Makers of chokes and current transformers wind small ring cores in batches of thousands. Much of that is still done on bench machines, where an operator fits each core and threads each wire. We sell machines to such plants and want an automatic toroidal coil winding machine. It should take loose cores and wire from a spool, and leave finished coils in a container. One operator should be able to mind several machines.

The machine stands indoors between two aisles and can be served from both long sides. It runs two shifts. Some plants have upper floors and small lifts, so mass and floor space count. Operators change spools and collect coils themselves, and must not meet mains voltage when they do.

We build 60 a year. Parts and labour should stay under €15,000 each. Our shop mills, turns, saws, welds and works sheet metal. Suppliers nearby cast, mould, print, extrude, forge, cut gears, make springs, harden, plate and build electronics.

| Need | Target or limit |
|---|---|
| Cores | 10 to 25 mm outside, 4 to 15 mm high, up to 100 g; main job 20 × 12 × 8 mm |
| Wire | enamelled copper, 0.06 to 0.18 mm; main job 0.12 mm |
| Wire on one coil | 50 m of 0.12 mm |
| Hole left in the finished coil | down to 6 mm |
| Coil of 500 turns, core to container | 45 s at most |
| Wire spool | 128 mm flange, 200 mm high |
| Size, doors shut | 1,600 × 750 × 1,500 mm high |
| Mass | 150 kg at most |
| Supplies | 230 V, 800 W; air at 0.6 MPa |
| Electrical safety | EN 60204-1 |

# The design

**1. What the coil demands**

The 6 mm hole governs the winding tool and the 45 s governs its speed. A turn on the main core takes about 26 mm of wire, so 500 turns need 13 m. Pulling that tail through by hook would move 6.5 m per turn on average, or 3.25 km per coil. At 2 m/s that is 27 minutes. I therefore use a storage ring that passes through the core, takes up the wire first and then lays it turn by turn.

**2. A ring that passes a 6 mm hole**

The ring has a 98 mm bore and a section 3.5 high and 3.8 wide. Its worst corner, with the ring's curve over an 8 mm core, lies √(2.2² + 1.91²) = 2.91 mm from the hole's centre. That leaves 0.1 mm. Gear teeth would need room that isn't there, so polyurethane tyres drive the bore.

The storage groove has 4.37 mm² on a 321 mm circumference, or 1,400 mm³. With enamel, 50 m of 0.12 wire fills 55% of it.

**3. Opening the ring without a loose piece**

A removable segment would need another handling axis and could be lost. Instead the ring has one vee joint, and a lever-mounted wheel springs it open. It is spring steel, 51CrV4 at 50 HRC. I estimate 820 MPa peak stress and a fatigue factor of 1.5, both still to be tested. Two shifts at 45 s a coil open it 2 × 1,280 times a day, so its life must be tested too. The idle wheel stands opposite the joint, so the bending spreads over more of the ring. An eccentric stop limits the opening to what the coil needs.

**4. Layout: cores travel along one line**

The core lies flat between two driven rollers and a sprung third one, and the ring stands upright. Seen from the rear, bowl, linear feeder and loader come from the right. The unloader comes from the left, and a second slide from the right draws out leftover wire. The two 600 mm beams and the head between them take 1,355 mm, hence a 1,400 × 600 table.

A solid 12 mm steel table would weigh 79 kg and bring the machine to about 168 kg. A 10 mm aluminium plate under 2 mm of stainless steel weighs 36 kg.

The control box stands at the operator's table edge, with its stop button some 95 mm in. At the rear edge the button would lie some 540 mm in, beyond the moving left slide, and a hood over the slides would shut it off along with screen and start button.

**5. Motors only where air can't do it**

The unloader needs three positions: home, bin and coil. The draw-off slide pauses 8 mm before its end. Both get steppers and belts. The loader and the small tools have two positions each, so air cylinders do, at less cost than motors and drives.

| Axis | Needed | Available |
|---|---|---|
| Ring | slider drag 0.9 N × 51 mm = 0.05 N m | 0.25 N m, where the tyres slip |
| Core index | wire 0.9 N × 11 mm = 0.01 N m | 0.4 × 26/16 = 0.65 N m at the rollers, holding |
| Slides | 1.3 kg × 6 m/s² = 8 N | 1.0 N m / 9.55 mm = 105 N holding; counted as 100 N peak, 60 N rated |
| Loader | 0.7 kg × 6 m/s² = 4 N | 47 N |
| Lifts | about 3 N with a core | 60 N |
| Core grippers | 1 N core weight | 2 × 11 N × 0.2 = 4.4 N friction |
| Ring opener | 31 N, estimated | 94 N |
| Third roller | a light, steady press | 24 N at 0.15 MPa |

The 400 W servo reaches 3,000 / 2.04 = 1,470 rpm at the ring. The tyres use only a tenth of its torque, so a smaller motor is a saving still open.

The opener wheel puts an estimated 60 N on its shaft. The nearer bearing carries 60 × 16.05 / 9 = 107 N, against a static rating of about 670 N. All other wheel seats are bored in one set-up in a 20 mm head plate.

**6. Keeping hold of thin wire**

Wire rises from a covered spool through ceramic eyelets, a felt wiper, a felt tensioner and pulleys. A non-return clamp keeps it threaded when the tube advances. A punch folds the end over a notch in the ring, where a spring clip catches it. After winding, cranked tweezers nip the finish lead and pull out the rest.

**7. Mains away from wire and coils**

The cabinet's mains units stand in the front bay behind a screwed cover. The upper room, which operators open for the bin, has units for air and 24 V only. The 230 V leads that cross it, to plug, servo and vibrators, keep their sheaths. The spool stands in an open rear bay, behind a partition from the mains. Tubes and switch leads of the slides' grippers run in cable chains. The lifts and the loader's gripper have free loops long enough for their stroke, and leads pass the shelf in separate power and signal bushes.

**Making, at 60 a year**

No piece repays a die or a casting pattern.
- Cabinet, control box, bowl and chutes: sheet, laser cut, folded and welded, mostly 1.5 mm.
- Brackets and plates: mostly aluminium 6061, laser cut where flat, milled in two set-ups where seats or steps matter. Milled inside corners are often 5 mm in radius.
- Shafts, flanges and hubs: turned, with journals ground.
- Posts and beams: sawn from stock, then drilled and tapped.
- Ring: turned, hardened and ground while closed, then wire-cut.
- Slider, clip and pawl spring: bent or coiled spring wire.
- Shared pieces: one beam serves both slides; loader and unloader share lift, adapter and fingers.

Bought: motors, drives, PLC, screen, cylinders, valves, rails, belts, bearings, vibrators, sensors and ceramic guides.

**Assembly and service**

1. Weld and coat the cabinet; fit air unit, electrics tray, valve tray, bin, spool and doors.
2. On the table, build rollers, head, wire unit, slides, linear feeder, loader and bowl drive. Pins locate the head, roller stand and wire stand.
3. Bolt the table to the cabinet; add bowl, control box, posts, tower and lamp.
4. Lay tubes and leads; close the electrics cover.
5. Spring the ring over its wheels, thread the slider, set the gap and wind samples.

Fingers and core track change with the core; the roller stand, the third roller's slide and the ring stop are reset.

**Check against the brief**

| Target | Verdict |
|---|---|
| Cores | Main size to be tested; other diameters need change parts. Missed over 23 mm across, the chute's inside width, and over about 10 mm high, where the bowl's wiper turns cores back; both need another bowl and chute. Missed under 5 mm high, where two stacked cores pass the wiper, and under 11.5 mm across, where two fit side by side in the chute; these need their own bowl and chute, the wiper lower than two stacked cores and the track narrower than two abreast. Missed for tall full coils: the ring opens about 17 mm at most, so with half a millimetre free on each side a 15 mm core may gain only 17 − 15 − 1 = 1 mm; more takes a larger ring and a longer opener stroke, to be worked out from the bending stress, and a new head plate |
| Wire | 0.12 mm bears 0.9 / 0.0113 = 80 MPa, to be tested. 0.18 mm bears only 35 MPa; trials must show that it lies tight and that clip and shear manage it. Missed at 0.06 mm: 318 MPa would break it, so it needs a softer slider, at 80 × 0.00283 = 0.23 N, whose bow has to be worked out and tried |
| 50 m on a coil | To be tested; 55% fill |
| 6 mm hole | To be tested on the main core; 0.1 mm to spare. Missed at 15 mm high: the core's top is 11 mm above the ring's centre, where the ring curves by 11² / 98 = 1.2 mm, so even centred it needs 2 × √(2.2² + 2.37²) = 6.5 mm; this takes a larger ring and a lower core seat |
| 500 turns in 45 s | To be tested: 20 s winding, 2 s storing, about 11 s handling |
| Spool | Met; cover bore 149 mm for the 128 mm flange, straight wall 235 mm for the 200 mm height |
| Size | Met without the hood: 1,400 × 600 × about 1,340 mm, fibre loops included, within 1,600 × 750 × 1,500 mm |
| Mass | Met by estimate without the hood, 125 of 150 kg |
| Supplies | Met: the ring takes at most 0.25 N m × 154 rad/s = 39 W before its tyres slip, the vibrators 80 W and the 24 V supply 240 W, together 359 of 800 W, which leaves 441 W for losses; air 0.6 MPa |
| EN 60204-1 | To be tested, once the rear edge has its own stop button; mains units are separated. Missed by the main switch, 400 mm above the floor where the standard asks for 600 mm: it must move up, which brings it past the shelf into the upper room, so it needs a screwed cover there |
| €15,000 | Not costed; air axes, shared pieces and tool-free processes serve it. Parts and hours must be added up before release |
| One operator, several machines | Not shown: 4 kg of wire lasts 39,500 / 13 = 3,000 coils, but how long bowl and bin run unattended has to be tried |

Weak spots remain. The ring and slides run unguarded, so the risk assessment may call for a hood. I settle that now: a clear hood must cover head, slides and loader, with an interlock that stops the drives and vents the air when it is lifted, except for slow inching of the ring, button held, in a keyed setting mode. It has to be worked out within 1,500 mm of height and the 150 − 125 = 25 kg left. Its front must pass behind the control box, which stays outside. Bin and spool are reached from the rear aisle. So are the ring's inching buttons, yet from there the only stop button lies some 505 mm in, beyond the left slide. A second latching one must stand at the rear edge, outside the hood, its two break contacts in series with the first one's. A full coil passes the open ring with about half a millimetre on each side; if samples touch, the ring stop must be set wider, once the bending stress there is worked out.

The model below has neither the hood with its setting mode, nor the second stop button, nor the changes that the table names; all must be made before release.

design.py (build123d, millimetres) builds the pieces and their assembly, and ends with product, the parts list, where each made piece names the folder of its shop programs. Part 1 of 8:

FILE: design.py
"""Automatic toroidal coil winder with the small slider head. The operator stands at +y."""

import math
from collections import defaultdict
from contextlib import contextmanager
from dataclasses import dataclass, replace
from functools import cache

from build123d import *


X, Y, Z = Vector(1, 0, 0), Vector(0, 1, 0), Vector(0, 0, 1)
CUT = Mode.SUBTRACT
ON_BASE = (Align.CENTER, Align.CENTER, Align.MIN)
SIDES = (-1, 1)

# Metric screws: pitch, clearance hole, head, counterbore. All that turn or shake are set with medium threadlocker.
PITCH = {2.5: 0.45, 3: 0.5, 4: 0.7, 5: 0.8, 6: 1, 8: 1.25, 12: 1.75}
CLEARANCE = {2.5: 2.9, 3: 3.4, 4: 4.5, 5: 5.5, 6: 6.6, 8: 9}
HEAD_D = {2.5: 4.5, 3: 5.5, 4: 7, 5: 8.5, 6: 10, 8: 13}
COUNTERBORE = {3: 6.5, 4: 8, 5: 9.5}
KEY = {2.5: 2, 3: 2.5, 4: 3, 5: 4, 6: 5, 8: 6}
SINK = 2.24  # ISO 10642: head over thread diameter
LEAD_IN = 0.3  # chamfer of bearing seats, shaft ends and the table's rim
INSIDE_R = 5  # inside corners of milled outlines
GRIND_STOCK = 0.1  # a side
REAMED_OFF = 0.02  # a reamer so much under size makes a press fit, so much over a slip fit
CLINCH_D, CLINCH_BODY, CLINCH_SHANK = 4.2, (6.3, 1.5), 0.9  # self-clinching nut M3


def frame(origin, z=Z, x=None, y=None):
    """A place, from its origin, its z axis and, if it matters, its x or y axis."""
    return Plane(origin, x_dir=x or (y.cross(z) if y else None), z_dir=z).location


def polar(radius, angle):
    return radius * math.cos(math.radians(angle)), radius * math.sin(math.radians(angle))


def mid(span):
    return (span[0] + span[1]) / 2


def size(span):
    return span[1] - span[0]


def about(centre, width):
    return centre - width / 2, centre + width / 2


def facing(a, b):
    """The angle of the normal to the tangent that runs anticlockwise from circle a to circle b, each (u, v, radius)."""
    return math.degrees(math.atan2(b[1] - a[1], b[0] - a[0]) - math.acos((a[2] - b[2]) / math.dist(a[:2], b[:2])))


def turned_by(place, way):
    return (Location(place.position).inverse() * place * Pos(way)).position


@dataclass(frozen=True)
class Screws:
    """Like screws of one joint. Their heads bear at seats and face way; grip is what they clamp, sunk their counterbore."""

    d: float
    length: float
    grip: float
    way: Vector
    seats: list
    sunk: float = 0
    kind: str = "Screw"

    @property
    def name(self):
        return f"{self.kind} M{self.d:g}x{self.length:g}"

    @property
    def places(self):
        return [frame(seat, self.way) for seat in self.seats]

    def at(self, station, seen_from=Location()):
        """The same screws, moved from their own station into the coordinates of another."""
        move = seen_from.inverse() * station
        return replace(self, way=turned_by(move, self.way), seats=[(move * Pos(seat)).position for seat in self.seats])


def set_screws(d, length, way, seats):
    return Screws(d, length, 0, way, seats, kind="Set screw")


# ---------------------------------------------------------------- cabinet and table
TABLE_L, TABLE_W, TABLE_Z, TABLE_R = 1400, 600, 850, 20
SKIN_T, PLATE_T = 2, 10  # polished stainless on an aluminium plate
TABLE_T = SKIN_T + PLATE_T
TOP = Pos(0, 0, TABLE_Z)
DROP_X, DROP_Y, DROP_R = (-350, -160), (-130, -54), 6  # cut-out through which finished coils fall

CAB_L, CAB_W, CAB_R, SHEET_T = 850, 500, 40, 1.5
CAB_Z = (88, TABLE_Z - TABLE_T)
OPENING_X, RAIL_D, MULLION_W = 365, 20, 40
BAY_Z, DOORWAY_Z = (113, 575), (625, 795)
FACE_Y, RAIL_Y = CAB_W / 2, CAB_W / 2 - RAIL_D
INSIDE_X = CAB_L / 2 - SHEET_T
PARTITION_Y, TUBE_R = 5, 2
STOP_W, STOP_T = 60, 2  # strip behind each upper mullion
ANGLE_LEG, ANGLE_T, ANGLE_L = 35, 6, 400  # carries the table
PAD_X, PAD_W, PAD_T = 242, 80, 20
PAD_Z = CAB_Z[0] - PAD_T
FOOT_AT, FOOT_D, FOOT_M = (400, 208), 76, 12
CASTER_AT, CASTER_STEM_L, CASTER_RACE = (288, 233), 18, (36, 8)
CASTER_D, CASTER_W, CASTER_TRAIL, CASTER_TURN = 62, 24, 31, 205
CORNERS = [(sx, sy) for sx in SIDES for sy in SIDES]
TABLE_SCREWS = Screws(6, 16, PLATE_T, Z, [(sx * (INSIDE_X - 20), sy * 180, TABLE_Z - SKIN_T) for sx, sy in CORNERS], SKIN_T, "Flat screw")

DOOR_GAP, DOOR_T, SEAM = 2, 1.2, 0.3
DOOR_X = (MULLION_W / 2 + DOOR_GAP, OPENING_X - DOOR_GAP)
DOOR_H, DOOR_SWING = size(DOORWAY_Z) - 2 * DOOR_GAP, 100
HINGE_X, HINGE_IN, HINGE_D, HINGE_HOLE = OPENING_X - 12, 7.5, 5, 5.3
HINGE_Z = (BAY_Z[1], CAB_Z[1] - 0.5)  # with its collar undone, the rod drops out into the bay
COLLAR_D, COLLAR_H = 10, 6  # DIN 705
COLLAR_SCREW = set_screws(3, 4, Y, [(0, HINGE_D / 2 + 4, COLLAR_H / 2)])
STAY_T, STAY_R, STAY_ROOT, STAY_L = 5, 62, 70, 200  # the head of the stay's screw meets the top rail's flange when the door is open
STAY_PIN = polar(STAY_R, 180 - DOOR_SWING - math.degrees(math.asin((RAIL_D - HINGE_IN + HEAD_D[5] / 2) / STAY_R)))
STAY_SCREWS = {up: Screws(5, 6, 0, Z * up, [(*STAY_PIN, up * STAY_T / 2)]) for up in SIDES}
DOOR_STUD, STUD_L, STUD_FLANGE = frame((-90, DOOR_T - HINGE_IN, 0), Y, x=X), 12, (12, 1)  # earths the door
LATCH_X, LATCH_FACE, LATCH_CUT, LOCK_X, LOCK_D = 51, (52, 38, 5), (36, 20), 8, 15
LATCH_SCREWS = Screws(3, 5, DOOR_T, Y, [(s * 22.5, DOOR_T, 0) for s in SIDES])
PADDLE, PADDLE_PIVOT, PADDLE_PIN_D, PADDLE_SWING = (35, 28, 3), (-15, -3.5), 2, 25
HOOK_X, HOOK_Y, HOOK_T, HOOK_REACH, HOOK_SQUARE, HOOK_ARM = -10, RAIL_D + STOP_T, 2, 17, 6, 10
HOOK_SCREW = Screws(4, 8, HOOK_T, Y, [(HOOK_X, HOOK_Y + HOOK_T, 0)], kind="Button screw")

# Openings in the side walls, as (y, z)
MAINS_AT, AIR_AT, MOTOR_LEAD_AT, FAN_AT, VENT_AT, ISOLATOR_AT = (-20, 760), (-65, 790), (20, 745), (120, 480), (120, 220), (130, 400)
GLAND_M, LEAD_GLAND_M, GROMMET_D = 16, 25, 18
FAN_SIDE, FAN_T, FAN_HOLES, FAN_GUARD_T = 80, 25, 71.5, 2
VENT_SLOT, VENT_PITCH = (60, 6), 11
REGULATOR_AT, FILTER_X, GAUGE_AT, GAUGE_D = (-75, 345), 22, (42, 0, -4), 44
REGULATOR_SCREWS = Screws(4, 10, SHEET_T, -X, [(-CAB_L / 2, REGULATOR_AT[0] + s * 13, REGULATOR_AT[1]) for s in SIDES], kind="Button screw")
FAN_SCREWS = Screws(4, 35, SHEET_T + FAN_T + FAN_GUARD_T, X, [(CAB_L / 2, FAN_AT[0] + a * FAN_HOLES / 2, FAN_AT[1] + b * FAN_HOLES / 2) for a, b in CORNERS], kind="Button screw")
REGULATOR, FAN, ISOLATOR = Pos(-INSIDE_X, *REGULATOR_AT), frame((INSIDE_X, *FAN_AT), -X, y=Z), frame((-INSIDE_X, *ISOLATOR_AT), X, y=Z)
ISOLATOR_SIZE, ISOLATOR_KNOB_D, ISOLATOR_SPINDLE = (52, 52, 55), 30, (8, 15)
ISOLATOR_SCREWS = Screws(4, 10, SHEET_T, -Z, [(a * 18, b * 18, -SHEET_T) for a, b in CORNERS], kind="Button screw")
SPOOL_AT, SPOOL_D, SPOOL_H, COVER_D, COVER_H, COVER_RIM = (-100, -148), 112, 200, 152, 310, 235
FLOOR_HOLES = {10: [(-390, -45 - 42 * k) for k in range(4)], 9: [(s * 305, -83) for s in SIDES]}
SHELF_AIR_AT, SHELF_AIR_D, SHELF_GLAND_AT, SIGNAL_BUSH, POWER_BUSH, SHELF_BUSH_D = (-398, -30), 30, (-370, 130), (60, 170), (160, 170), 48
BIN_X, BIN_Y, BIN_H, MAT_T = (-330, -150), (-175, -5), 70, 10  # in line with the doorway; the coils are dropped over its middle
BIN = Pos(mid(BIN_X), mid(BIN_Y), DOORWAY_Z[0])
BIN_GUIDE_T, BIN_GUIDE_W, BIN_PLAY, BIN_LEAD_IN = 6, 14, 1, (8, 25)

# All that carries 230 V stands upright in the front bay, behind a screwed cover; the room under the table, with bin and wire, holds only air and 24 V
TRAY_T, TRAY_GAP, TRAY_STUD_L, TRAY_HOLE, WASHER_T = 5, 9, 25, 6.6, 1
TRAY, TRAY_SIZE = frame((0, PARTITION_Y + SHEET_T + TRAY_GAP + TRAY_T, mid(BAY_Z)), Y, x=X), (580, 420)
VALVE_TRAY, VALVE_TRAY_SIZE = Pos(-175, 115, DOORWAY_Z[0] + TRAY_GAP + TRAY_T), (300, 200)
PANEL, PANEL_L, PANEL_H, PANEL_LIP = Pos(0, FACE_Y, mid(BAY_Z)), CAB_L - 2 * CAB_R, size(BAY_Z) - 2, 18
PANEL_SCREWS = Screws(3, 6, DOOR_T, Y, [(s * (PANEL_L / 2 - 10), DOOR_T, z) for s in SIDES for z in (-200, 0, 200)], kind="Button screw")
LUG_T, LUG_L = 2, 18
LUG_SCREW = Screws(5, 10, LUG_T, Z, [(0, 0, LUG_T)])
# Ring lugs on bare metal
MAIN_EARTH, PANEL_EARTH, TABLE_EARTH = frame((-330, PARTITION_Y + SHEET_T, 440), Y, x=Z), PANEL * frame((-300, 0, -120), -Y, x=X), frame((150, -30, CAB_Z[1]), -Z, x=X)
EARTH_BARS, EARTH_BAR_SIZE, EARTH_WAYS, EARTH_PITCH = (TRAY * Pos(-230, -25, 0), VALVE_TRAY * Pos(115, -35, 0) * Rot(0, 0, 90)), (96, 10, 8), 7, 10
EARTH_BAR_SCREWS = Screws(4, 12, EARTH_BAR_SIZE[2], Z, [(s * (EARTH_BAR_SIZE[0] / 2 - 6), 0, EARTH_BAR_SIZE[2]) for s in SIDES])
DIN_X, DIN_Y, DIN_W, DIN_H = (-285, 285), -120, 35, 7.5  # top-hat rail, EN 60715
DIN_SCREWS = Screws(4, 6, 1, Z, [(x, DIN_Y, 1) for x in (DIN_X[0] + 10, mid(DIN_X), DIN_X[1] - 10)], kind="Button screw")
DIN_UNITS = {  # middle x; width, height, depth
    "Breaker": (-255, (36, 82, 72)), "Contactor": (-211, (45, 77, 86)), "Safety relay": (-173, (22.5, 99, 114)),
    "Power supply": (-123, (63, 125, 114)), "PLC": (61, (285, 90, 83)), "Terminal strip": (242, (62, 56, 48)),
}
DRIVE_Y, EAR_T, EAR_L = 105, 3, 12
DRIVES = {  # middle x of each; width, length, height
    "Feeder controller": ([-140], (60, 130, 90)), "Stepper drive": ([-50, 0, 50], (34, 100, 76)), "Servo drive": ([170], (135, 160, 45)),
}
DRIVE_SCREWS = {name: Screws(4, 8, EAR_T, Z, [(0, s * (box[1] + EAR_L) / 2, EAR_T) for s in SIDES]) for name, (_, box) in DRIVES.items()}
VALVES, VALVE_PITCH, MANIFOLD_BASE, VALVE_H, ROLLER_VALVE = 13, 11, (180, 50, 20), 28, 5
MANIFOLD = VALVE_TRAY * Pos(-25, -40, 0)
MANIFOLD_SCREWS = Screws(4, 25, MANIFOLD_BASE[2], Z, [(s * (MANIFOLD_BASE[0] / 2 - 8), s * 15, MANIFOLD_BASE[2]) for s in SIDES])
BOARD_L, BOARD_W, BOARD_T, BOARD_GAP, BOARD_HOLE = 110, 60, 1.6, 6, 3.2
BOARD, BOARD_PLUGS = VALVE_TRAY * Pos(-72, 50, BOARD_GAP), {"supply": (-46, 0), "PLC": (0, 22), "manifold": (0, -22)}
BOARD_SCREWS = Screws(3, 12, BOARD_T + BOARD_GAP, Z, [(a * (BOARD_L / 2 - 5), b * (BOARD_W / 2 - 5), BOARD_T) for a, b in CORNERS])
JUNCTION, JUNCTION_SIZE, JUNCTION_WAYS, JUNCTION_PITCH, JUNCTION_OUTLET = VALVE_TRAY * Pos(58, 50, 0), (130, 40, 20), 24, 8, 52  # the cylinders' switches plug in here
JUNCTION_SCREWS = Screws(4, 25, JUNCTION_SIZE[2], Z, [(s * (JUNCTION_SIZE[0] / 2 - 6), s * 13, JUNCTION_SIZE[2]) for s in SIDES])


def from_below(d, length, seats):
    """Screws that come up through the table."""
    return Screws(d, length, TABLE_T, -Z, [(x, y, -TABLE_T) for x, y in seats])


def into_table(d, length, height, seats, **more):
    """Screws whose heads bear at height, and which are tapped into the table's plate."""
    return Screws(d, length, height + SKIN_T, Z, [(x, y, height) for x, y in seats], **more)


# ---------------------------------------------------------------- control box, posts, tower, lamp
POST_D, POST_WALL, POST_H, POST_PLAY = 30, 2, 230, 0.1
CONTROL_POST = TOP * Pos(-363, 215, 0)  # at the operator's edge, its bore just clear of the cabinet's top rail
CLAMP_W, CLAMP_Y, CLAMP_H, CLAMP_SLIT = 56, (-29, 21), 22, 3
CLAMP_BOLTS = [(s * 21, 12) for s in SIDES]
CLAMP_SUNK = 6
CLAMP_SCREWS = into_table(5, 25, CLAMP_H - CLAMP_SUNK, CLAMP_BOLTS, sunk=CLAMP_SUNK)
BOX_SCREWS = replace(CLAMP_SCREWS, grip=CLAMP_H - CLAMP_SUNK + SHEET_T)
PINCH_SCREW = Screws(4, 20, 11.5, X, [(10, -22, CLAMP_H / 2)], sunk=18)
POST_HEAD = CONTROL_POST * Pos(0, 0, POST_H) * Rot(0, 180, 0)
BOX_W, BOX_H, BOX_D, BOX_LEAN, BOX_LIP = 252, 188, 55, 22, 18
BOX = CONTROL_POST * Pos(0, -34, POST_H) * Rot(BOX_LEAN, 0, 0)
BOX_DROP = BOX_D * math.tan(math.radians(BOX_LEAN))
BOX_FLOOR_L, BOX_FLOOR_Y, BOX_FLOOR_T = BOX_W - 2 * BOX_LIP - 4, (-28, 20), 6  # stiffens the box over its post
COVER_HOLE_AT, COVER_HOLE_D = (-11, 152), 19
COVER_SCREWS = Screws(3, 6, SHEET_T, -Y, [(s * (BOX_W / 2 - 10), 0, z) for s in SIDES for z in (35, BOX_H - 35)], kind="Button screw")
SCREEN = frame((18, BOX_D, 88), Y, y=Z)  # 7 inch panel and three buttons on the operator's side
SCREEN_FACE, SCREEN_CUT, SCREEN_D = (204, 145, 6), (192, 138), 30
SCREEN_SCREWS = Screws(3, 8, 3, -Z, [(a * 70, b * (SCREEN_CUT[1] / 2 - 7), -SCREEN_D - 3) for a, b in CORNERS])
BUTTON_M, BUTTON_X, BUTTON_Z = 22, -103, {"Stop button": 135, "Start button": 85, "Reset button": 45}
AMPLIFIER, AMPLIFIERS = (10, 32, 70), 3
AMPLIFIER_Y, AMPLIFIER_Z = 27, 115
AMPLIFIER_SCREWS = Screws(3, 35, AMPLIFIERS * AMPLIFIER[0], X, [(BOX_W / 2 + AMPLIFIERS * AMPLIFIER[0], AMPLIFIER_Y + 8, AMPLIFIER_Z + s * 24) for s in SIDES])
FIBRE_HOLE_AT, AMPLIFIER_HOLE_AT, SMALL_GROMMET_D = (0, 25), (27, 10), 12

HOSE_POST, HOSE_POST_H = TOP * Pos(33, -238, 0), 212
FLANGE_D, FLANGE_T, FLANGE_BOSS, FLANGE_H, FLANGE_SEAT = 58, 4, 37, 16, 2
FLANGE_SCREWS = into_table(4, 12, FLANGE_T, [polar(24, a) for a in (0, 120, 240)], kind="Flat screw")
FLANGE_SET_SCREW = set_screws(3, 4, Y, [(0, POST_D / 2 + 4, 10)])
POST_BORE = POST_D - 2 * POST_WALL
HOSE_HOLE_AT, HOSE_HOLE_D = (-8, -180), 48
LEAD_HOLES, LEAD_HOLE_D = [(-520, -62), (530, -100), (545, 95)], 18

TOWER, TOWER_D, POLE_D = TOP * Pos(300, -268, 0), 47, 16
TOWER_H = {"foot": 15, "pole": 284, "base": 325, "green": 380, "red": 434, "cap": 450}
TOWER_SCREWS = into_table(4, 16, 7, [polar(20, a) for a in (90, 210, 330)], sunk=10)
LAMP, LAMP_BASE, NECK_D = TOP * Pos(-161, -258, 0), (63, 20, 57), 24
NECK_PATH = [(0, 0, 57), (-3, -2, 115), (-5, -4, 185), (-1, -4, 247), (20, -4, 303), (58, -2, 350), (93, 6, 378), (118, 20, 381), (134, 40, 363)]
LAMP_AIM, SHADE_D, SHADE_L = Vector(14, 58, -50).normalized(), 78, 78
LAMP_SCREWS = into_table(4, 25, 15, [(s * 24, s * 24) for s in SIDES], sunk=30)

# ---------------------------------------------------------------- the work, and bought parts that several stations share
CORE_D, CORE_BORE, CORE_H = 20, 12, 8
FINISHED_HOLE = 6
COIL_D = math.sqrt(CORE_D**2 + CORE_BORE**2 - FINISHED_HOLE**2)  # as much wire lies outside as inside
CORE_X, CORE_Y, CORE_Z = 40, -70, 168
SEAT_Z = CORE_Z - CORE_H / 2
BEARING_BORE, BEARING_D, BEARING_W, BEARING_FLANGE = 5, 16, 5, (18, 1)  # F625ZZ
SEAT_D, JOURNAL_D = BEARING_D - 0.01, BEARING_BORE + 0.004  # M7 and k5, light presses
SHIM_D, SHIM_T = 8, 0.5  # between a pulley's hub and its bearing, on the inner ring only
CLIP_GROOVE, CLIP_T, CLIP_W, CLIP_LAND = 4, 0.7, 0.8, 1.5  # DIN 6799
HOSE_D, FITTING_D, FITTING_L = 4, 8, 11

# Twin-rod cylinder: origin on the end plate's face, which goes out along +z; the back (+y) is the mounting face
CYL_BORE, CYL_W, CYL_T, CYL_L, CYL_PLATE, CYL_ROD_D, CYL_ROD_X = 10, 42, 17, 46, (41, 16, 8), 6, 9
CYL_NOSE = CYL_PLATE[2] + 1
CYL_HOLE_X, CYL_HOLE_Z, CYL_SUNK, CYL_TOOL_X = 17, -24, 3.5, 16
SHORT_STROKE, PUSH_STROKE, LIFT_STROKE, TUBE_STROKE = 10, 15, 20, 40
CYL_SCREWS = Screws(3, 20, CYL_T - CYL_SUNK, -Y, [(s * CYL_HOLE_X, CYL_SUNK - CYL_T / 2, CYL_HOLE_Z) for s in SIDES], sunk=CYL_SUNK)
SWITCH, SWITCH_LEAD_D = (4, 3, 20), 2  # a reed switch lies in a groove, over the piston at the end of its stroke
CYL_GROOVE_X, PISTON_Z = 3.5, 14 - CYL_NOSE - CYL_L


@dataclass(frozen=True)
class TwinRod:
    name: str
    stroke: float
    rear_ports: bool
    side: int = 1  # of the side ports
    spare: float = 0  # of the stroke, where a stop outside ends it early


SHORT, OPENER = TwinRod("Short cylinder", SHORT_STROKE, True), TwinRod("Opener cylinder", LIFT_STROKE, True, spare=4)
LIFT, FEED = TwinRod("Lift cylinder", LIFT_STROKE, False), TwinRod("Tube cylinder", TUBE_STROKE, False)
PUSH, PRESSER = TwinRod("Push cylinder", PUSH_STROKE, True), TwinRod("Roller cylinder", LIFT_STROKE, False, -1)


def tool_screws(length, grip, sunk=0):
    """Screws that hold a tool on a cylinder's end plate."""
    return Screws(3, length, grip, Z, [(s * CYL_TOOL_X, 0, grip) for s in SIDES], sunk)


# Parallel gripper, bore 10: origin on the guide's face, jaws along +z, opening along x
GRIP_BODY, GRIP_GUIDE, GRIP_HOLE_X, GRIP_HOLE_Z = (23, 16, 38), (25, 14, 6), 8, -20  # the guide is longer by both jaws' strokes
JAW_X, JAW_W, JAW_L, PINION_D = (5.6, 9.6), 6, 12, 3
JAW_STROKE = {"Gripper": 6, "Wire gripper": 2}  # the core grippers have the long stroke, to come down well clear of a full coil
FINGER_T, FINGER_L, FINGER_PAST, FINGER_Z = 3, 53, 3, (0.5, 5)  # its nose past the core's middle, 1.5 clear of the track
FINGER_BEVEL, FINGER_BEVEL_ANGLE = 1, 35  # lead-in along its lower edge
TWEEZER_L, TWEEZER_CRANK, TWEEZER_BAR, TWEEZER_BITE = 79, 33, 6, 0.5  # edge and anvil meet so far before the jaws' stroke ends
NIPPER_Z, NIPPER_EDGE, NIPPER_PAD = (63, 72), 1, (4, 8)  # the blade's edge stands out as far as its rubber pad is thick
GRIPPER_PORTS = {"Gripper": ([Vector(GRIP_BODY[0] / 2, 0, z) for z in (-28, -38)], X), "Wire gripper": ([Vector(s * 5, 0, -GRIP_BODY[2] - GRIP_GUIDE[2]) for s in SIDES], -Z)}
JAW_SCREWS = Screws(2.5, 6, FINGER_T, X, [(JAW_X[1] + FINGER_T, 0, z) for z in (3.5, 9)])


def gripper_screws(name, length, grip):
    """The core grippers are held by their back, the wire gripper by its side."""
    if name == "Gripper":
        return Screws(3, length, grip, Y, [(s * GRIP_HOLE_X, GRIP_BODY[1] / 2 + grip, GRIP_HOLE_Z) for s in SIDES])
    return Screws(3, length, grip, X, [(GRIP_BODY[0] / 2 + grip, 0, GRIP_HOLE_Z + s * GRIP_HOLE_X) for s in SIDES])


@dataclass(frozen=True)
class Pulley:
    """A flanged timing pulley: teeth about z = 0, hub toward +z."""

    teeth: int
    pitch: float
    width: float
    bore: float
    hub_d: float
    hub_l: float
    screw: tuple

    @property
    def radius(self):
        return self.teeth * self.pitch / (2 * math.pi) - 0.127 * self.pitch

    @property
    def set_screw(self):
        return set_screws(*self.screw, X, [(self.bore / 2 + self.screw[1], 0, self.width / 2 + 1 + self.hub_l / 2)])


PULLEYS = {
    "Servo pulley": Pulley(32, 3, 10, 14, 26, 8, (4, 6)), "Wheel pulley": Pulley(16, 3, 10, 5, 13, 12, (3, 4)),
    "Slide pulley": Pulley(20, 3, 10, 8, 16, 7, (3, 4)),
    "Index pulley": Pulley(16, 2, 7, 5, 13, 6, (3, 4)), "Roller pulley": Pulley(26, 2, 7, 5, 13, 6, (3, 4)),
}
BELT_T, BELT_TAKE_UP = 1.3, 4

# ---------------------------------------------------------------- the two slides: x runs inward from the beam's outer end, the rail is on y = 0
LEFT_SLIDE, RIGHT_SLIDE = TOP * Pos(-670, -9, 0), TOP * Pos(685, 20, 0) * Rot(0, 0, 180)
BEAM_L, BEAM_T, BEAM_H = 600, 12, 60
BEAM_FEET, BEAM_FOOT = (109, 470), (104, 24, 12)
BEAM_FOOT_SCREWS = into_table(5, 20, BEAM_FOOT[2], [(s * 34, -BEAM_T - BEAM_FOOT[1] / 2) for s in SIDES])
BEAM_SCREWS = Screws(4, 16, 7.5, Y, [(s * 14, -4.5, BEAM_FOOT[2] / 2) for s in SIDES], sunk=4.5)
END_BLOCK, END_HOLE_Z = (12, 46), (12, 41)  # props the motor plate
END_BLOCK_SCREWS = Screws(4, 16, 7.5, -Y, [(END_BLOCK[0] / 2, -7.5, z) for z in END_HOLE_Z], sunk=4.5)
SPARE_HOLES = [(BEAM_L - END_BLOCK[0] / 2, z) for z in END_HOLE_Z] + [(x, z) for x in (216, 269) for z in (8, 46)]
RAIL_X, RAIL_Z, RAIL_W, RAIL_H, RAIL_PITCH, RAIL_HOLES = (124, 584), 26, 12, 8, 25, 18  # MGN12
RAIL_HOLE_X = [mid(RAIL_X) + (k - (RAIL_HOLES - 1) / 2) * RAIL_PITCH for k in range(RAIL_HOLES)]
RAIL_SCREWS = Screws(3, 12, 3.5, Y, [(x, 3.5, RAIL_Z) for x in RAIL_HOLE_X[:-2:2] + RAIL_HOLE_X[-1:]], sunk=4.5)
BLOCK_L, BLOCK_W, BLOCK_H, BLOCK_HOLES = 45, 27, 13, 20
BUFFER_D, BUFFER_GAP = 10, 0.5
HOME_AT, HOME_M, HOME_PITCH, HOME_L, HOME_GAP = (168, 8), 8, 1, 36, 0.5
BELT_Y, BELT_Z, BELT_W, MOTOR_X, IDLER_X = 17, 51, 9, 30, 588
BELT_R = PULLEYS["Slide pulley"].radius
SLIDE_LEAD = PULLEYS["Slide pulley"].teeth * PULLEYS["Slide pulley"].pitch
MOTOR_PLATE_T, IDLER_PLATE_L, IDLER_NOSE_W, IDLER_NOSE_Y = 6, 30, 12, (-5, 9)
NEMA23_SIDE, NEMA23_L, NEMA23_HOLES, NEMA23_PILOT = 57, 56, 47.14, 38.1
SLIDE_MOTOR = frame((MOTOR_X, BELT_Y, BEAM_H + MOTOR_PLATE_T), -Z, x=X)
MOTOR_SCREWS = Screws(4, 10, 5, -Z, [(s * NEMA23_HOLES / 2, -NEMA23_HOLES / 2, -5) for s in SIDES])
MOTOR_BEAM_SCREWS = Screws(4, 20, 5 + MOTOR_PLATE_T, -Z, [(s * NEMA23_HOLES / 2, NEMA23_HOLES / 2, -5) for s in SIDES])
IDLER_SCREWS = Screws(4, 12, MOTOR_PLATE_T, Z, [(IDLER_X + s * 6, -BEAM_T / 2, BEAM_H + MOTOR_PLATE_T) for s in SIDES])
CHAIN_TRAY_X, CHAIN_TRAY_T = (64, 568), 3
CHAIN_W, CHAIN_H, CHAIN_LINK, CHAIN_WALL, CHAIN_R = 23, 15, 15, 1.5, 19.5
CHAIN_Z = BEAM_H + CHAIN_TRAY_T + CHAIN_H / 2
CHAIN_BEND_X, CHAIN_FIXED_X, CHAIN_MOVING_X = 91, 556, 151
CHAIN_TRAY_SCREWS = Screws(3, 10, CHAIN_TRAY_T, Z, [(x, -BEAM_T / 2, BEAM_H + CHAIN_TRAY_T) for x in (80, 300, 520)], kind="Flat screw")
BRACKET_T, BRACKET_Z, BRACKET_LIP = 2, CHAIN_Z + 2 * CHAIN_R - CHAIN_H / 2, 22
CHAIN_FIXED_SCREW = Screws(3, 12, CHAIN_WALL + CHAIN_TRAY_T, Z, [(CHAIN_FIXED_X - 6, -BEAM_T / 2, CHAIN_Z - CHAIN_H / 2 + CHAIN_WALL)], kind="Button screw")
CHAIN_MOVING_SCREW = Screws(3, 6, CHAIN_WALL, Z, [(CHAIN_MOVING_X - 6, -BEAM_T / 2, BRACKET_Z + CHAIN_WALL)], kind="Button screw")
LEFT_AT, LEFT_TRAVEL, RIGHT_AT, RIGHT_TRAVEL = 185, 375, 151, 365
LEFT_BUFFERS = [(RAIL_X[0] - 6, RAIL_Z), (RAIL_X[1] + 6, RAIL_Z)]
# The right slide's stroke ends short of its rail's end: its inner buffer stands under the rail, and stops it before the tweezers meet the shear
RIGHT_BUFFERS = [LEFT_BUFFERS[0], (RIGHT_AT + RIGHT_TRAVEL + (BLOCK_L + BUFFER_D) / 2 + BUFFER_GAP, RAIL_Z - (RAIL_W + BUFFER_D) / 2 - BUFFER_GAP)]
LEFT_CARRIAGE = LEFT_SLIDE * Pos(LEFT_AT, 0, 0)
LEFT_BRACKET_X, RIGHT_BRACKET_X = (-59, 26), (-22, 22)
SADDLE_L, SADDLE_Y, SADDLE_Z, LEAF_L, LEAF_Z = 44, (BLOCK_H, 33), (4, 40), 28, 62
BELT_BACK = BELT_Y + BELT_R + BELT_T
BELT_CLAMP, BELT_GROOVE, BELT_GROOVES = (25, 4, 21.5), (2, 1.3, 10.5), 8  # width, depth and length of the grooves for the teeth of an HTD 3M belt
BELT_GROOVE_X = [(k - (BELT_GROOVES - 1) / 2) * PULLEYS["Slide pulley"].pitch for k in range(BELT_GROOVES)]
SADDLE_SCREWS = Screws(3, 12, 9, Y, [(a * BLOCK_HOLES / 2, BLOCK_H + 9, RAIL_Z + b * BLOCK_HOLES / 2) for a, b in CORNERS], sunk=11)
BELT_CLAMP_SCREWS = Screws(3, 10, SADDLE_Y[1] - BELT_Y - BELT_R, Y, [(0, SADDLE_Y[1], BELT_Z + s * 7) for s in SIDES], kind="Flat screw")
ARM_T = 6
ARM_Y = (SADDLE_Y[1] + BRACKET_T, SADDLE_Y[1] + BRACKET_T + ARM_T)
ARM_SCREWS = Screws(5, 16, BRACKET_T + ARM_T, Y, [(s * 16, ARM_Y[1], RAIL_Z) for s in SIDES])
# The head on the left carriage: column, cross bar, corner block and the cheek that carries the lift; the throttles of lift and gripper stand in a row under the bar
COLUMN_X, COLUMN_T, COLUMN_FOOT_Z, COLUMN_KNEE_Z = (39, 87), 12, (12, 56), 42
COLUMN_SCREWS = replace(ARM_SCREWS, sunk=COLUMN_T - ARM_T)
BAR_X, BAR_Y, BAR_Z = (-15, 100), (ARM_Y[0] - 12, ARM_Y[0]), (131, 171)
BAR_SCREWS = Screws(5, 16, 6, -Y, [(x, ARM_Y[0] - 6, mid(BAR_Z)) for x in (48, 68)], sunk=6)
CORNER_X, CORNER_Y = (BAR_X[1], 122), (ARM_Y[0] - 20, ARM_Y[0])
CORNER_SCREWS = Screws(4, 25, 17, X, [(CORNER_X[0] + 17, mid(BAR_Y) - 0.5, mid(BAR_Z) + s * 6) for s in SIDES], sunk=5)
CHEEK_X, CHEEK_Z, CHEEK_HOLES = 147, (150, 200), [(130, 157), (130, 172)]
CHEEK_SCREWS = Screws(4, 16, ARM_T, Y, [(mid(CORNER_X), ARM_Y[1], mid(BAR_Z) + s * 14.5) for s in SIDES])
AIR_BLOCK_X, AIR_BLOCK_Y, AIR_BLOCK_Z, AIR_PORT_M, AIR_PORT_PITCH = (68, 90), (ARM_Y[0] - 16, ARM_Y[0]), (72, 130), 5, 12
AIR_PORT_Z = [AIR_BLOCK_Z[1] - (k + 0.5) * AIR_PORT_PITCH for k in range(4)]
AIR_BLOCK_SCREWS = Screws(3, 20, 12.5, -Y, [(mid(AIR_BLOCK_X), ARM_Y[0] - 12.5, z) for z in (78, mid(AIR_PORT_Z[1:3]))], sunk=3.5)
THROTTLES, UNIONS = ([frame((x, mid(AIR_BLOCK_Y), z), way, x=Y) for z in AIR_PORT_Z] for x, way in zip(AIR_BLOCK_X[::-1], (X, -X)))
THROTTLE_L, THROTTLE_OUTLET, KNOB_L, PORT_STUD_L = 15, Vector(14, 0, 8), 5, 4
COUPLER, COUPLER_SIZE = frame((87, BAR_Y[0], mid(BAR_Z)), -Y, x=X), (26, 38, 16)  # the three switches of the head plug in here
COUPLER_SCREWS = Screws(3, 20, COUPLER_SIZE[2] - 3.5, Z, [(0, s * 14, COUPLER_SIZE[2] - 3.5) for s in SIDES], sunk=3.5)
# The draw-off gripper rides beside the right slide; its cranked tweezers reach into the ring, across the wire that runs from the coil's rear rim down to the slider
LANE_GAP, LANE_Z = 30, 145
DRAW_GRIPPER = frame((64, ARM_Y[1] + LANE_GAP + GRIP_BODY[0] / 2, LANE_Z), X, x=-Y)
DRAW_SCREWS = gripper_screws("Wire gripper", 40, ARM_T + LANE_GAP)

# ---------------------------------------------------------------- lift and gripper of loader and unloader: origin at the middle of the core in its fingers
NEST_X = 380
LOADER = TOP * Pos(NEST_X, CORE_Y, CORE_Z + LIFT_STROKE)
UNLOADER = TOP * Pos(CORE_X - LEFT_TRAVEL, CORE_Y, CORE_Z + LIFT_STROKE)
GRIPPER_Z, ADAPTER_T, LIFT_BACK = 7, 6, 96
LIFT_GRIPPER = frame((0, FINGER_L - FINGER_PAST, GRIPPER_Z), -Y, y=Z)
ADAPTER_Z = GRIPPER_Z + GRIP_BODY[1] / 2
LIFT_CYLINDER = frame((0, LIFT_BACK - CYL_T / 2, ADAPTER_Z + ADAPTER_T), -Z, y=Y)
ADAPTER_SCREWS, LIFT_GRIPPER_SCREWS = tool_screws(12, ADAPTER_T), gripper_screws("Gripper", 10, ADAPTER_T)
# Rodless slide with two guide rods: origin under the middle of its slider
TRAVERSE_STROKE, TRAVERSE_Z, SLIDER, END_PLATE = NEST_X - CORE_X, 102, (45, 48, 30), (12, 48, 24)
TRAVERSE = TOP * Pos(NEST_X - 55, 92, TRAVERSE_Z)
END_PLATE_X = (-TRAVERSE_STROKE - (SLIDER[0] + END_PLATE[0]) / 2, (SLIDER[0] + END_PLATE[0]) / 2)
TRAVERSE_POST_W = 40
END_PLATE_SCREWS = Screws(4, 30, 19.5, Z, [(0, s * 9, TRAVERSE_Z + 19.5) for s in SIDES], sunk=4.5)
TRAVERSE_POSTS = [TRAVERSE * Pos(x, 0, -TRAVERSE_Z) for x in END_PLATE_X]
TRAVERSE_POST_SCREWS = from_below(5, 25, [(0, s * 12) for s in SIDES])
UPRIGHT_W, UPRIGHT_Y, UPRIGHT_Z = 24, (-SLIDER[1] / 2 - 12, -SLIDER[1] / 2), (45 - TRAVERSE_Z, 240 - TRAVERSE_Z)
UPRIGHT_SCREWS = Screws(4, 16, 7.5, -Y, [(0, UPRIGHT_Y[1] - 7.5, END_PLATE[2] / 2 + s * 9) for s in SIDES], sunk=4.5)
LOADER_ARM_H, LOADER_ARM_T, LOADER_ARM_BOSS, LOADER_ARM_Y = 28, 8, 30, (TRAVERSE.inverse() * LOADER).position.Y + LIFT_BACK
LOADER_ARM_SCREWS = Screws(4, 40, UPRIGHT_Y[0] - LOADER_ARM_Y, -Y, [(0, LOADER_ARM_Y, UPRIGHT_Z[1] - LOADER_ARM_H / 2 + s * 7) for s in SIDES], kind="Flat screw")

# ---------------------------------------------------------------- winding head: origin at the ring's centre, outlines as (y, z)
RING_BORE, RING_H, RING_W = 98, 3.5, 3.8
RING_R = (RING_BORE / 2, RING_BORE / 2 + RING_H)
STORE_X, STORE_DEPTH = (-0.3, 1.3), 2.8  # holds 65 m of 0.12 wire
TRACK_X, TRACK_R, TRACK_UNDERCUT = (-1.55, -0.65), (50.3, 51.7), 0.4  # in the near face, with a lip on both walls
REBATE_X, REBATE_H = -1, 0.5  # takes the rims of the wheels' outer flanges, which so lie behind the wire
STORE_ROOT_R, TRACK_ROOT_R = 0.5, 0.2  # the second also in the rebate
# The ring stops with its joint so high that the lifted coil passes midway between the open ends
RING_JOINT, RING_SLIT, JOINT_VEE, JOINT_TILT = 14.5, 0.5, 60, 3  # the vee is wire-cut at a slant, past the ring's other side
RING_SET = 4  # free, the ring's ends would pass each other so far: they press together with 5 N
RING_KERF = RING_SLIT / math.sin(math.radians(JOINT_VEE))
RING_SHUT = RING_KERF / math.tau  # by so much its radius shrinks as the kerf closes
# The notch in the far rim lies between joint and opener, where the ring doesn't bend; a slot runs on from it under a finger of the rim. Angles from the clip's crown
RECESS_AT, RECESS_R, RECESS_ARC, RECESS_SLOT, SLOT_END, WIRE_LANDS, WIRE_CAUGHT = 21, 50, (2, 22), 1, -11.5, 17, 7
ANCHOR_D, ANCHOR_R, ANCHOR_SKI_R, ANCHOR_TAIL = 0.6, 30, 3, 1.6
ANCHOR_LIFT, ANCHOR_TIP, ANCHOR_FREE = 38, 1.7, 10
SLIDER_D, SLIDER_R, SLIDER_FREE, SLIDER_AT = 0.8, 33, 7, 235
SKI_R, SKI_ARC, SKI_TIP, HORN_R, HORN_ANGLE, HORN_L = 5, 29, 0.8, 1.6, 45, 1.6
RING_OFF = 0.3  # centres ring and horn together in the coil's hole
HEAD = TOP * Pos(CORE_X + RING_OFF, CORE_Y - mid(RING_R), CORE_Z)
WHEEL_D, WHEEL_HUB, WHEEL_X, WHEEL_FLANGE_D, OUTER_FLANGE_D = 24, 9, (REBATE_X - 0.1, RING_W / 2 + 0.1), 25, 24.6
TYRE_SQUEEZE = 0.15  # on the shut ring: 2.5 N on each tyre of 60 Shore A, too little to open the joint
INNER_FLANGE_T, FLANGE_LAND, FLANGE_CROWN_D, SHOULDER_D, HEAD_SUNK = 1.5, 0.55, 12, 7.5, 0.3
LOOP_X = -4  # the plane of the wheels' crowns and of the loop plate's face
# The idle wheel stands opposite the joint, so that the opened ring bends all the way from the opener's wheel to the lower one
WHEEL_AT = {name: polar(RING_R[0] - RING_SHUT - WHEEL_D / 2 + TYRE_SQUEEZE, angle) for name, angle in (("opener", 60), ("rear", 150), ("idle", 198), ("lower", 284))}
WHEEL_SCREW = Screws(3, 8, WHEEL_X[0] - LOOP_X - HEAD_SUNK, -Z, [(0, 0, LOOP_X + HEAD_SUNK)], kind="Flat screw")
HEAD_X, HEAD_LEG, HEAD_BACK, HEAD_TOWER, HEAD_TOP = (20, 40), (-34, 20), -70, (-66, 23), 125
OPENER_WINDOW = (8, (23, 54))
HEAD_SCREWS = from_below(6, 25, [(mid(HEAD_X), y) for y in (-25, 11)])
HEAD_FOOT = HEAD * Pos(0, 0, -CORE_Z)
DOWEL_D, DOWEL_L, HEAD_DOWELS = 4, 14, [(mid(HEAD_X), y) for y in (-13, -1)]
DOWEL_SUNK, DIAMOND_SHANK = 8, 3  # the head's first pin is a diamond pin, whose shoulder stands on the table's plate
SERVO_AT, SERVO_SIDE, SERVO_L, SERVO_PILOT, SERVO_PCD, SERVO_PLATE_T = (-68, -70), 60, 110, 50, 70, 8
SERVO = frame((HEAD_X[1], *SERVO_AT), X, x=Y)
SERVO_SCREWS = Screws(5, 16, 8, -Z, [(*polar(SERVO_PCD / 2, a), -8) for a in (45, 135, 225, 315)])
SERVO_PLATE_SCREWS = Screws(5, 20, SERVO_PLATE_T, X, [(HEAD_X[1] + SERVO_PLATE_T, -18, SERVO_AT[1] + s * 15) for s in SIDES])
HEAD_BELT_X = 59.5
HEAD_PULLEYS = [(*SERVO_AT, PULLEYS["Servo pulley"].radius), *[(*WHEEL_AT[name], PULLEYS["Wheel pulley"].radius) for name in ("lower", "rear")]]
GUARD_X, GUARD_ROOM, GUARD_WALL, GUARD_LID = (51, 71), 3, 4, 3
GUARD_SCREWS = Screws(4, 40, GUARD_X[1] + GUARD_LID - HEAD_X[1], X, [(GUARD_X[1] + GUARD_LID, y, z) for y, z in ((-6, -26), (-38, 2))])
# The opener springs the ring only as far as the coil needs, up to a stop that is set for the core's height
LEVER_X, OPENER_Y, OPENER_STROKE, LEVER_PIN_OUT = (6, 18), -42.5, 14, 2.3
PIVOT_AT, PIVOT_D, PIVOT_M, PIVOT_L, BUSH_D = (-5, 36), 8, 6, 20, 10  # shoulder screw ISO 7379
LEVER_PLAY = 0.3
PIVOT_SUNK = PIVOT_L - (HEAD_X[0] - LEVER_X[0]) - LEVER_PLAY  # its shoulder stands so deep in the head plate
LEVER_RISE = (OPENER_STROKE + OPENER.spare) / 2
LEVER_PIN_AT = (OPENER_Y, PIVOT_AT[1] + LEVER_RISE)
OPENER_SWING = sum(math.degrees(math.asin(z / math.dist(PIVOT_AT, LEVER_PIN_AT))) for z in (LEVER_RISE, OPENER_STROKE - LEVER_RISE))
LEVER_BOSSES = [(*WHEEL_AT["opener"], 11), (*LEVER_PIN_AT, 4.5), (*PIVOT_AT, 8.5)]
ECCENTRIC_D, ECCENTRIC_L, ECCENTRIC_THROW, LEVER_BELLY = 12, 10, 1.5, facing(LEVER_BOSSES[2], LEVER_BOSSES[0])  # sets where the lever shuts
ECCENTRIC_AT = Vector(PIVOT_AT) + polar(LEVER_BOSSES[2][2] + ECCENTRIC_D / 2, LEVER_BELLY) + polar(14, LEVER_BELLY + 90)
ECCENTRIC = frame((HEAD_X[0], ECCENTRIC_AT.X, ECCENTRIC_AT.Y), -X, x=-Y)
GAP_STOP_ARM, LEVER_TAIL = 12, facing(*LEVER_BOSSES[1:]) + OPENER_SWING  # a second eccentric, under the lever's tail, sets the ring's gap
GAP_STOP_AT = Vector(PIVOT_AT) + polar(LEVER_BOSSES[2][2] + ECCENTRIC_D / 2, LEVER_TAIL) + polar(GAP_STOP_ARM, LEVER_TAIL - 90)
GAP_STOP = frame((HEAD_X[0], GAP_STOP_AT.X, GAP_STOP_AT.Y), -X, x=Y)
ECCENTRIC_SCREW = Screws(4, 16, ECCENTRIC_L, Z, [(ECCENTRIC_THROW, 0, ECCENTRIC_L)])

TOOL_Z, CLAMP_TOOL_Z, PUSH_TOOL_Z = 69, 71.5, 74  # end plates of the upright cylinders; the clamp's punch ends its stroke just under the ring's recess
OPENER_CYLINDER, CLAMP_CYLINDER = (frame((HEAD_X[0] - CYL_T / 2, y, z), -Z, y=X) for y, z in ((OPENER_Y, TOOL_Z), (0, CLAMP_TOOL_Z)))
FORK_T, FORK_R, FORK_Y, FORK_W, PUNCH_T, PUNCH_W, PUNCH_L, TOOL_SETTING = 1.2, 2, 7.2, 12, 1, 5, 13, 1.2
PUNCH_GAP = 0.4  # to the ring's far face
PUNCH_Y = HEAD_X[0] - CYL_T / 2 - RING_W / 2 - PUNCH_GAP - PUNCH_T / 2
FORK_SCREWS, PUNCH_SCREWS = tool_screws(8, FORK_T), tool_screws(8, PUNCH_T)
LOOP_Y, LOOP_H, LOOP_T, FELT_T, PAD_PLATE_T, LEAF_T, LEAF_W = (-14, 26), 30, 8, 2, 1.5, 0.5, 22
LOOP_BEVEL, LOOP_BEVEL_ANGLE, FELT_SQUEEZE = 4, 20, 0.2
LEAF_X = LOOP_X - FELT_T + FELT_SQUEEZE - PAD_PLATE_T
LEAF_SET, LEAF_BENDS, LEAF_FREE = 2.7, (-52, -38), 2  # bent so many degrees further than it sits, it presses with 0.8 N
LOOP_SUNK = 4.5
LOOP_SCREWS = Screws(3, 35, HEAD_X[1] - LOOP_SUNK - LOOP_X - LOOP_T, X, [(HEAD_X[1] - LOOP_SUNK, y, 0) for y in (-6, 12)], LOOP_SUNK)
LEAF_SCREWS = Screws(3, 40, HEAD_X[0] - LEAF_X + LEAF_SET + LEAF_T, -X, [(LEAF_X - LEAF_SET - LEAF_T, -62, s * 6) for s in SIDES])
# One fibre head sees the ring's recess pass, the other the wire, against a window in the pad's spring; their fibres leave sideways, behind the belt
COUNT_AT, LEAF_WINDOW = (-24, -2), (16, 14)
FIBRE_HEADS = [frame(tip, -X, x=Vector(0, *polar(1, turn))) for tip, turn in (((3, *polar(mid((RECESS_R, RING_R[1])), 203)), 180), ((1.5, *COUNT_AT), 195))]
FENDER_X, FENDER_Z, FENDER_T, SERVO_BACK = (37, 52), (-104, -11), 4, SERVO_AT[0] - SERVO_SIDE / 2 - 2
FENDER_SCREWS = Screws(3, 10, FENDER_T, -Y, [(HEAD_X[1] + SERVO_PLATE_T / 2, SERVO_BACK - FENDER_T, SERVO_AT[1] + s * 15) for s in SIDES], kind="Flat screw")
# The stepped brace ties the wire stand to the head plate; the comb under it takes the ties of tubes and leads
BRACE_Y, BRACE_X, BRACE_STEP_X, BRACE_LOW, BRACE_HIGH, BRACE_END = (-68, -60), -164, (-112, -86), (-45, -34), (-17, -8), (-29, -15)
BRACE_SCREW = Screws(4, 25, 15.5, X, [(HEAD_X[0] + 15.5, mid(BRACE_Y), mid(BRACE_END))], sunk=4.5)
COMB_X, COMB_Z, COMB_T, COMB_HOLES, COMB_HOLE_D, COMB_PITCH = (-83, -21), (-34, -9), 2, 5, 6.5, 12
COMB_SCREWS = Screws(3, 8, COMB_T, Y, [(mid(COMB_X) + s * 22, BRACE_Y[1] + COMB_T, mid(BRACE_HIGH) - 0.5) for s in SIDES], kind="Button screw")
# Cross slide on its bridge
BRIDGE_X, BRIDGE_Y, BRIDGE_Z = (-85, 76), (-95, -71), (48, 60)
CROSS_STROKE, CROSS_X, CROSS_END, CROSS_Z, CROSS_RODS = 38, (-36, 18), 10, (62, 94), (69, 83)
BRIDGE_SCREWS = Screws(4, 16, 7.5, Z, [(mid(HEAD_X), mid(BRIDGE_Y) + s * 6, BRIDGE_Z[0] + 7.5) for s in SIDES], sunk=4.5)
CROSS_SCREWS = Screws(4, 16, size(BRIDGE_Z), -Z, [(x, mid(BRIDGE_Y) + s * 6, BRIDGE_Z[0]) for x in (BRIDGE_X[0] + CROSS_END / 2, BRIDGE_X[1] - CROSS_END / 2) for s in SIDES])
PUSH_X, PUSH_ARM_T, PUSH_ARM_H = -4, 8, 10
PUSH_CYLINDER = frame((PUSH_X - PUNCH_Y, 0, PUSH_TOOL_Z), -Z, y=-X)
PUSH_ARM_X = about(PUSH_X - PUNCH_Y - (CYL_T + PUSH_ARM_T) / 2, PUSH_ARM_T)
PUSH_ARM_SCREWS = Screws(4, 16, PUSH_ARM_H, Z, [(mid(PUSH_ARM_X), mid(BRIDGE_Y) + s * 5, CROSS_Z[1] + PUSH_ARM_H) for s in SIDES])
# Under the bridge: the setter's two buttons, which inch the ring either way, and the block with the arm that stays the tubes
HEAD_BROW_Z, JOG_X, JOG_Z, JOG_T, JOG_BUTTON = 3, (16, 36), (4, 40), 12, (6, 2)
JOG_BUTTONS, JOG_OUTLET = [(29, BRIDGE_Y[0] - JOG_T, z) for z in (14, 27)], (mid(JOG_X), BRIDGE_Y[0] - JOG_T / 2, JOG_Z[1])
JOG_SCREWS = Screws(3, 14, JOG_T - 3.5, -Y, [(24, BRIDGE_Y[0] - JOG_T + 3.5, z) for z in (7.5, 20.5)], sunk=3.5)
SIDE_BLOCK_X, SIDE_BLOCK_Y, SIDE_BLOCK_Z = (HEAD_X[1], 58), (BRIDGE_Y[0], -75), (HEAD_BROW_Z, 47)
SIDE_BLOCK_SCREWS = Screws(4, 20, 13, X, [(HEAD_X[1] + 13, mid(BRIDGE_Y), mid(SIDE_BLOCK_Z) + s * 15) for s in SIDES], sunk=5)
SIDE_ARM_X, SIDE_ARM_Z, SIDE_ARM_STEP, SIDE_ARM_HOLE, SIDE_ARM_FORK = (44, 121), (11, 32), (101, 17), (90, 22), (6, 7)
SIDE_ARM_SCREWS = Screws(3, 12, ARM_T, Y, [(50, SIDE_BLOCK_Y[1] + ARM_T, z) for z in (18, 27)])

# ---------------------------------------------------------------- core rollers: origin on the table under the core
ROLLER_D, ROLLER_H, ROLLER_SPIGOT, ROLLER_FLANGE, ROLLER_BOSS, ROLLER_SQUEEZE = 12, 12, 8, (16, 1.5), (13, 8), 0.1
ROLLER_X, ROLLER_SHANK, ROLLER_LEAD_IN, HUB_PLAY = 10, 8, 0.8, 0.02  # 8 between the driven rollers: they hold cores from 10 up
ROLLER_CONE_H, ROLLER_RIM_R = 2, 0.8
ROLLER_REACH, COIL_REACH = ((d + ROLLER_D) / 2 - ROLLER_SQUEEZE for d in (CORE_D, COIL_D))
ROLLER_Y = math.sqrt(ROLLER_REACH**2 - ROLLER_X**2)
ROLLER_AT = {"right": (ROLLER_X, -ROLLER_Y), "left": (-ROLLER_X, -ROLLER_Y), "idle": (0, ROLLER_REACH)}
# The growing coil creeps off the driven rollers. They are set back by as much: the hole closes round the ring, and the loader sets the bare core down clear of them
CREEP = math.sqrt(COIL_REACH**2 - ROLLER_X**2) - ROLLER_Y
HOLDER = TOP * Pos(CORE_X, CORE_Y - CREEP, 0)
HUB_Z = SEAT_Z - ROLLER_FLANGE[1] - ROLLER_BOSS[1]
HUB_SET_SCREW = set_screws(3, 4, X, [(BEARING_BORE / 2 + 4, 0, ROLLER_BOSS[1] / 2)])
DECK_W, DECK_Y, DECK_Z = 64, (-24, 114), (88, 108)
STAND_W, STAND_Y, STAND_TRAVEL, STAND_SLOT = 30, (70, 114), (-4, 10), 7.2  # set along two fence pins, in slots of the table, for cores of 25 down to 10
STAND_SCREWS = from_below(6, 25, [(0, mid(STAND_Y) + s * 13) for s in SIDES])
FENCE_PINS = [(-(STAND_W + DOWEL_D) / 2, y) for y in (STAND_Y[0] + STAND_TRAVEL[1] + 2, STAND_Y[1] + STAND_TRAVEL[0] - 2)]
DECK_SCREWS = Screws(5, 25, 14, Z, [(0, mid(STAND_Y) + s * 13, DECK_Z[0] + 14) for s in SIDES], sunk=6)
DECK_SCREW_X = 26.5
NEMA17_SIDE, NEMA17_L, NEMA17_HOLES, NEMA17_PILOT = 42, 40, 31, 22
INDEX_Y, INDEX_GAP, INDEX_PLATE_T, INDEX_BELT_Z, INDEX_BELT_W = 35, 20, 4, DECK_Z[0] - 12, 6
INDEX_MOTOR = Pos(0, INDEX_Y, DECK_Z[0] - INDEX_GAP - INDEX_PLATE_T) * Rot(0, 0, 180)
INDEX_SCREWS = Screws(3, 8, INDEX_PLATE_T, Z, [(a * NEMA17_HOLES / 2, b * NEMA17_HOLES / 2, INDEX_PLATE_T) for a, b in CORNERS], kind="Flat screw")
INDEX_PLATE_SCREWS = Screws(4, 35, INDEX_PLATE_T + INDEX_GAP, -Z, [(s * DECK_SCREW_X, INDEX_Y, INDEX_MOTOR.position.Z) for s in SIDES])
# On a core the third roller's cylinder is 3 short of its stroke; without one, that end of the stroke keeps the roller 1.5 off the ring
ROLLER_ARM_Y, ROLLER_ARM_Z, ROLLER_OPEN, ROLLER_ARM_EAR = (5, 27), (120, 136), LIFT_STROKE - 3, 8
ROLLER_SLIDE_T, ROLLER_SLIDE_Y, ROLLER_SLIDE_TRAVEL = 8, (58, 106), (-14, 6)  # set for the size of core, with the stand
ROLLER_SLIDE_SCREWS = Screws(4, 16, ROLLER_SLIDE_T, Z, [(s * DECK_SCREW_X, 84, DECK_Z[1] + ROLLER_SLIDE_T) for s in SIDES])
ROLLER_CYLINDER = frame((0, ROLLER_ARM_Y[1] + ROLLER_OPEN, DECK_Z[1] + ROLLER_SLIDE_T + CYL_T / 2), -Y, y=-Z)
ROLLER_ARM_SCREWS = tool_screws(14, ROLLER_ARM_EAR)

# ---------------------------------------------------------------- wire unit and shear: origin on the table, in the plane of the stand's front face
WIRE_UNIT = TOP * Pos(-56, -146, 0)
WIRE_Y, WIRE_Z = (WIRE_UNIT.inverse() * HEAD).position.Y, CORE_Z + RING_R[1] + 1.75
WIRE_STAND_T, WIRE_LEG_X, WIRE_PLATE_X, WIRE_PLATE_Z, MAST_X, MAST_Z = 10, (-40, -10), -112, (163, 217), (-83, -71), 338
WIRE_STAND_SCREWS = from_below(5, 25, [(mid(WIRE_LEG_X) + s * 8, -WIRE_STAND_T / 2) for s in SIDES])
WIRE_FENCE = [*[(mid(WIRE_LEG_X) + s * 11, DOWEL_D / 2) for s in SIDES], (WIRE_LEG_X[1] + DOWEL_D / 2, -WIRE_STAND_T / 2)]  # three pins in the table locate the leg
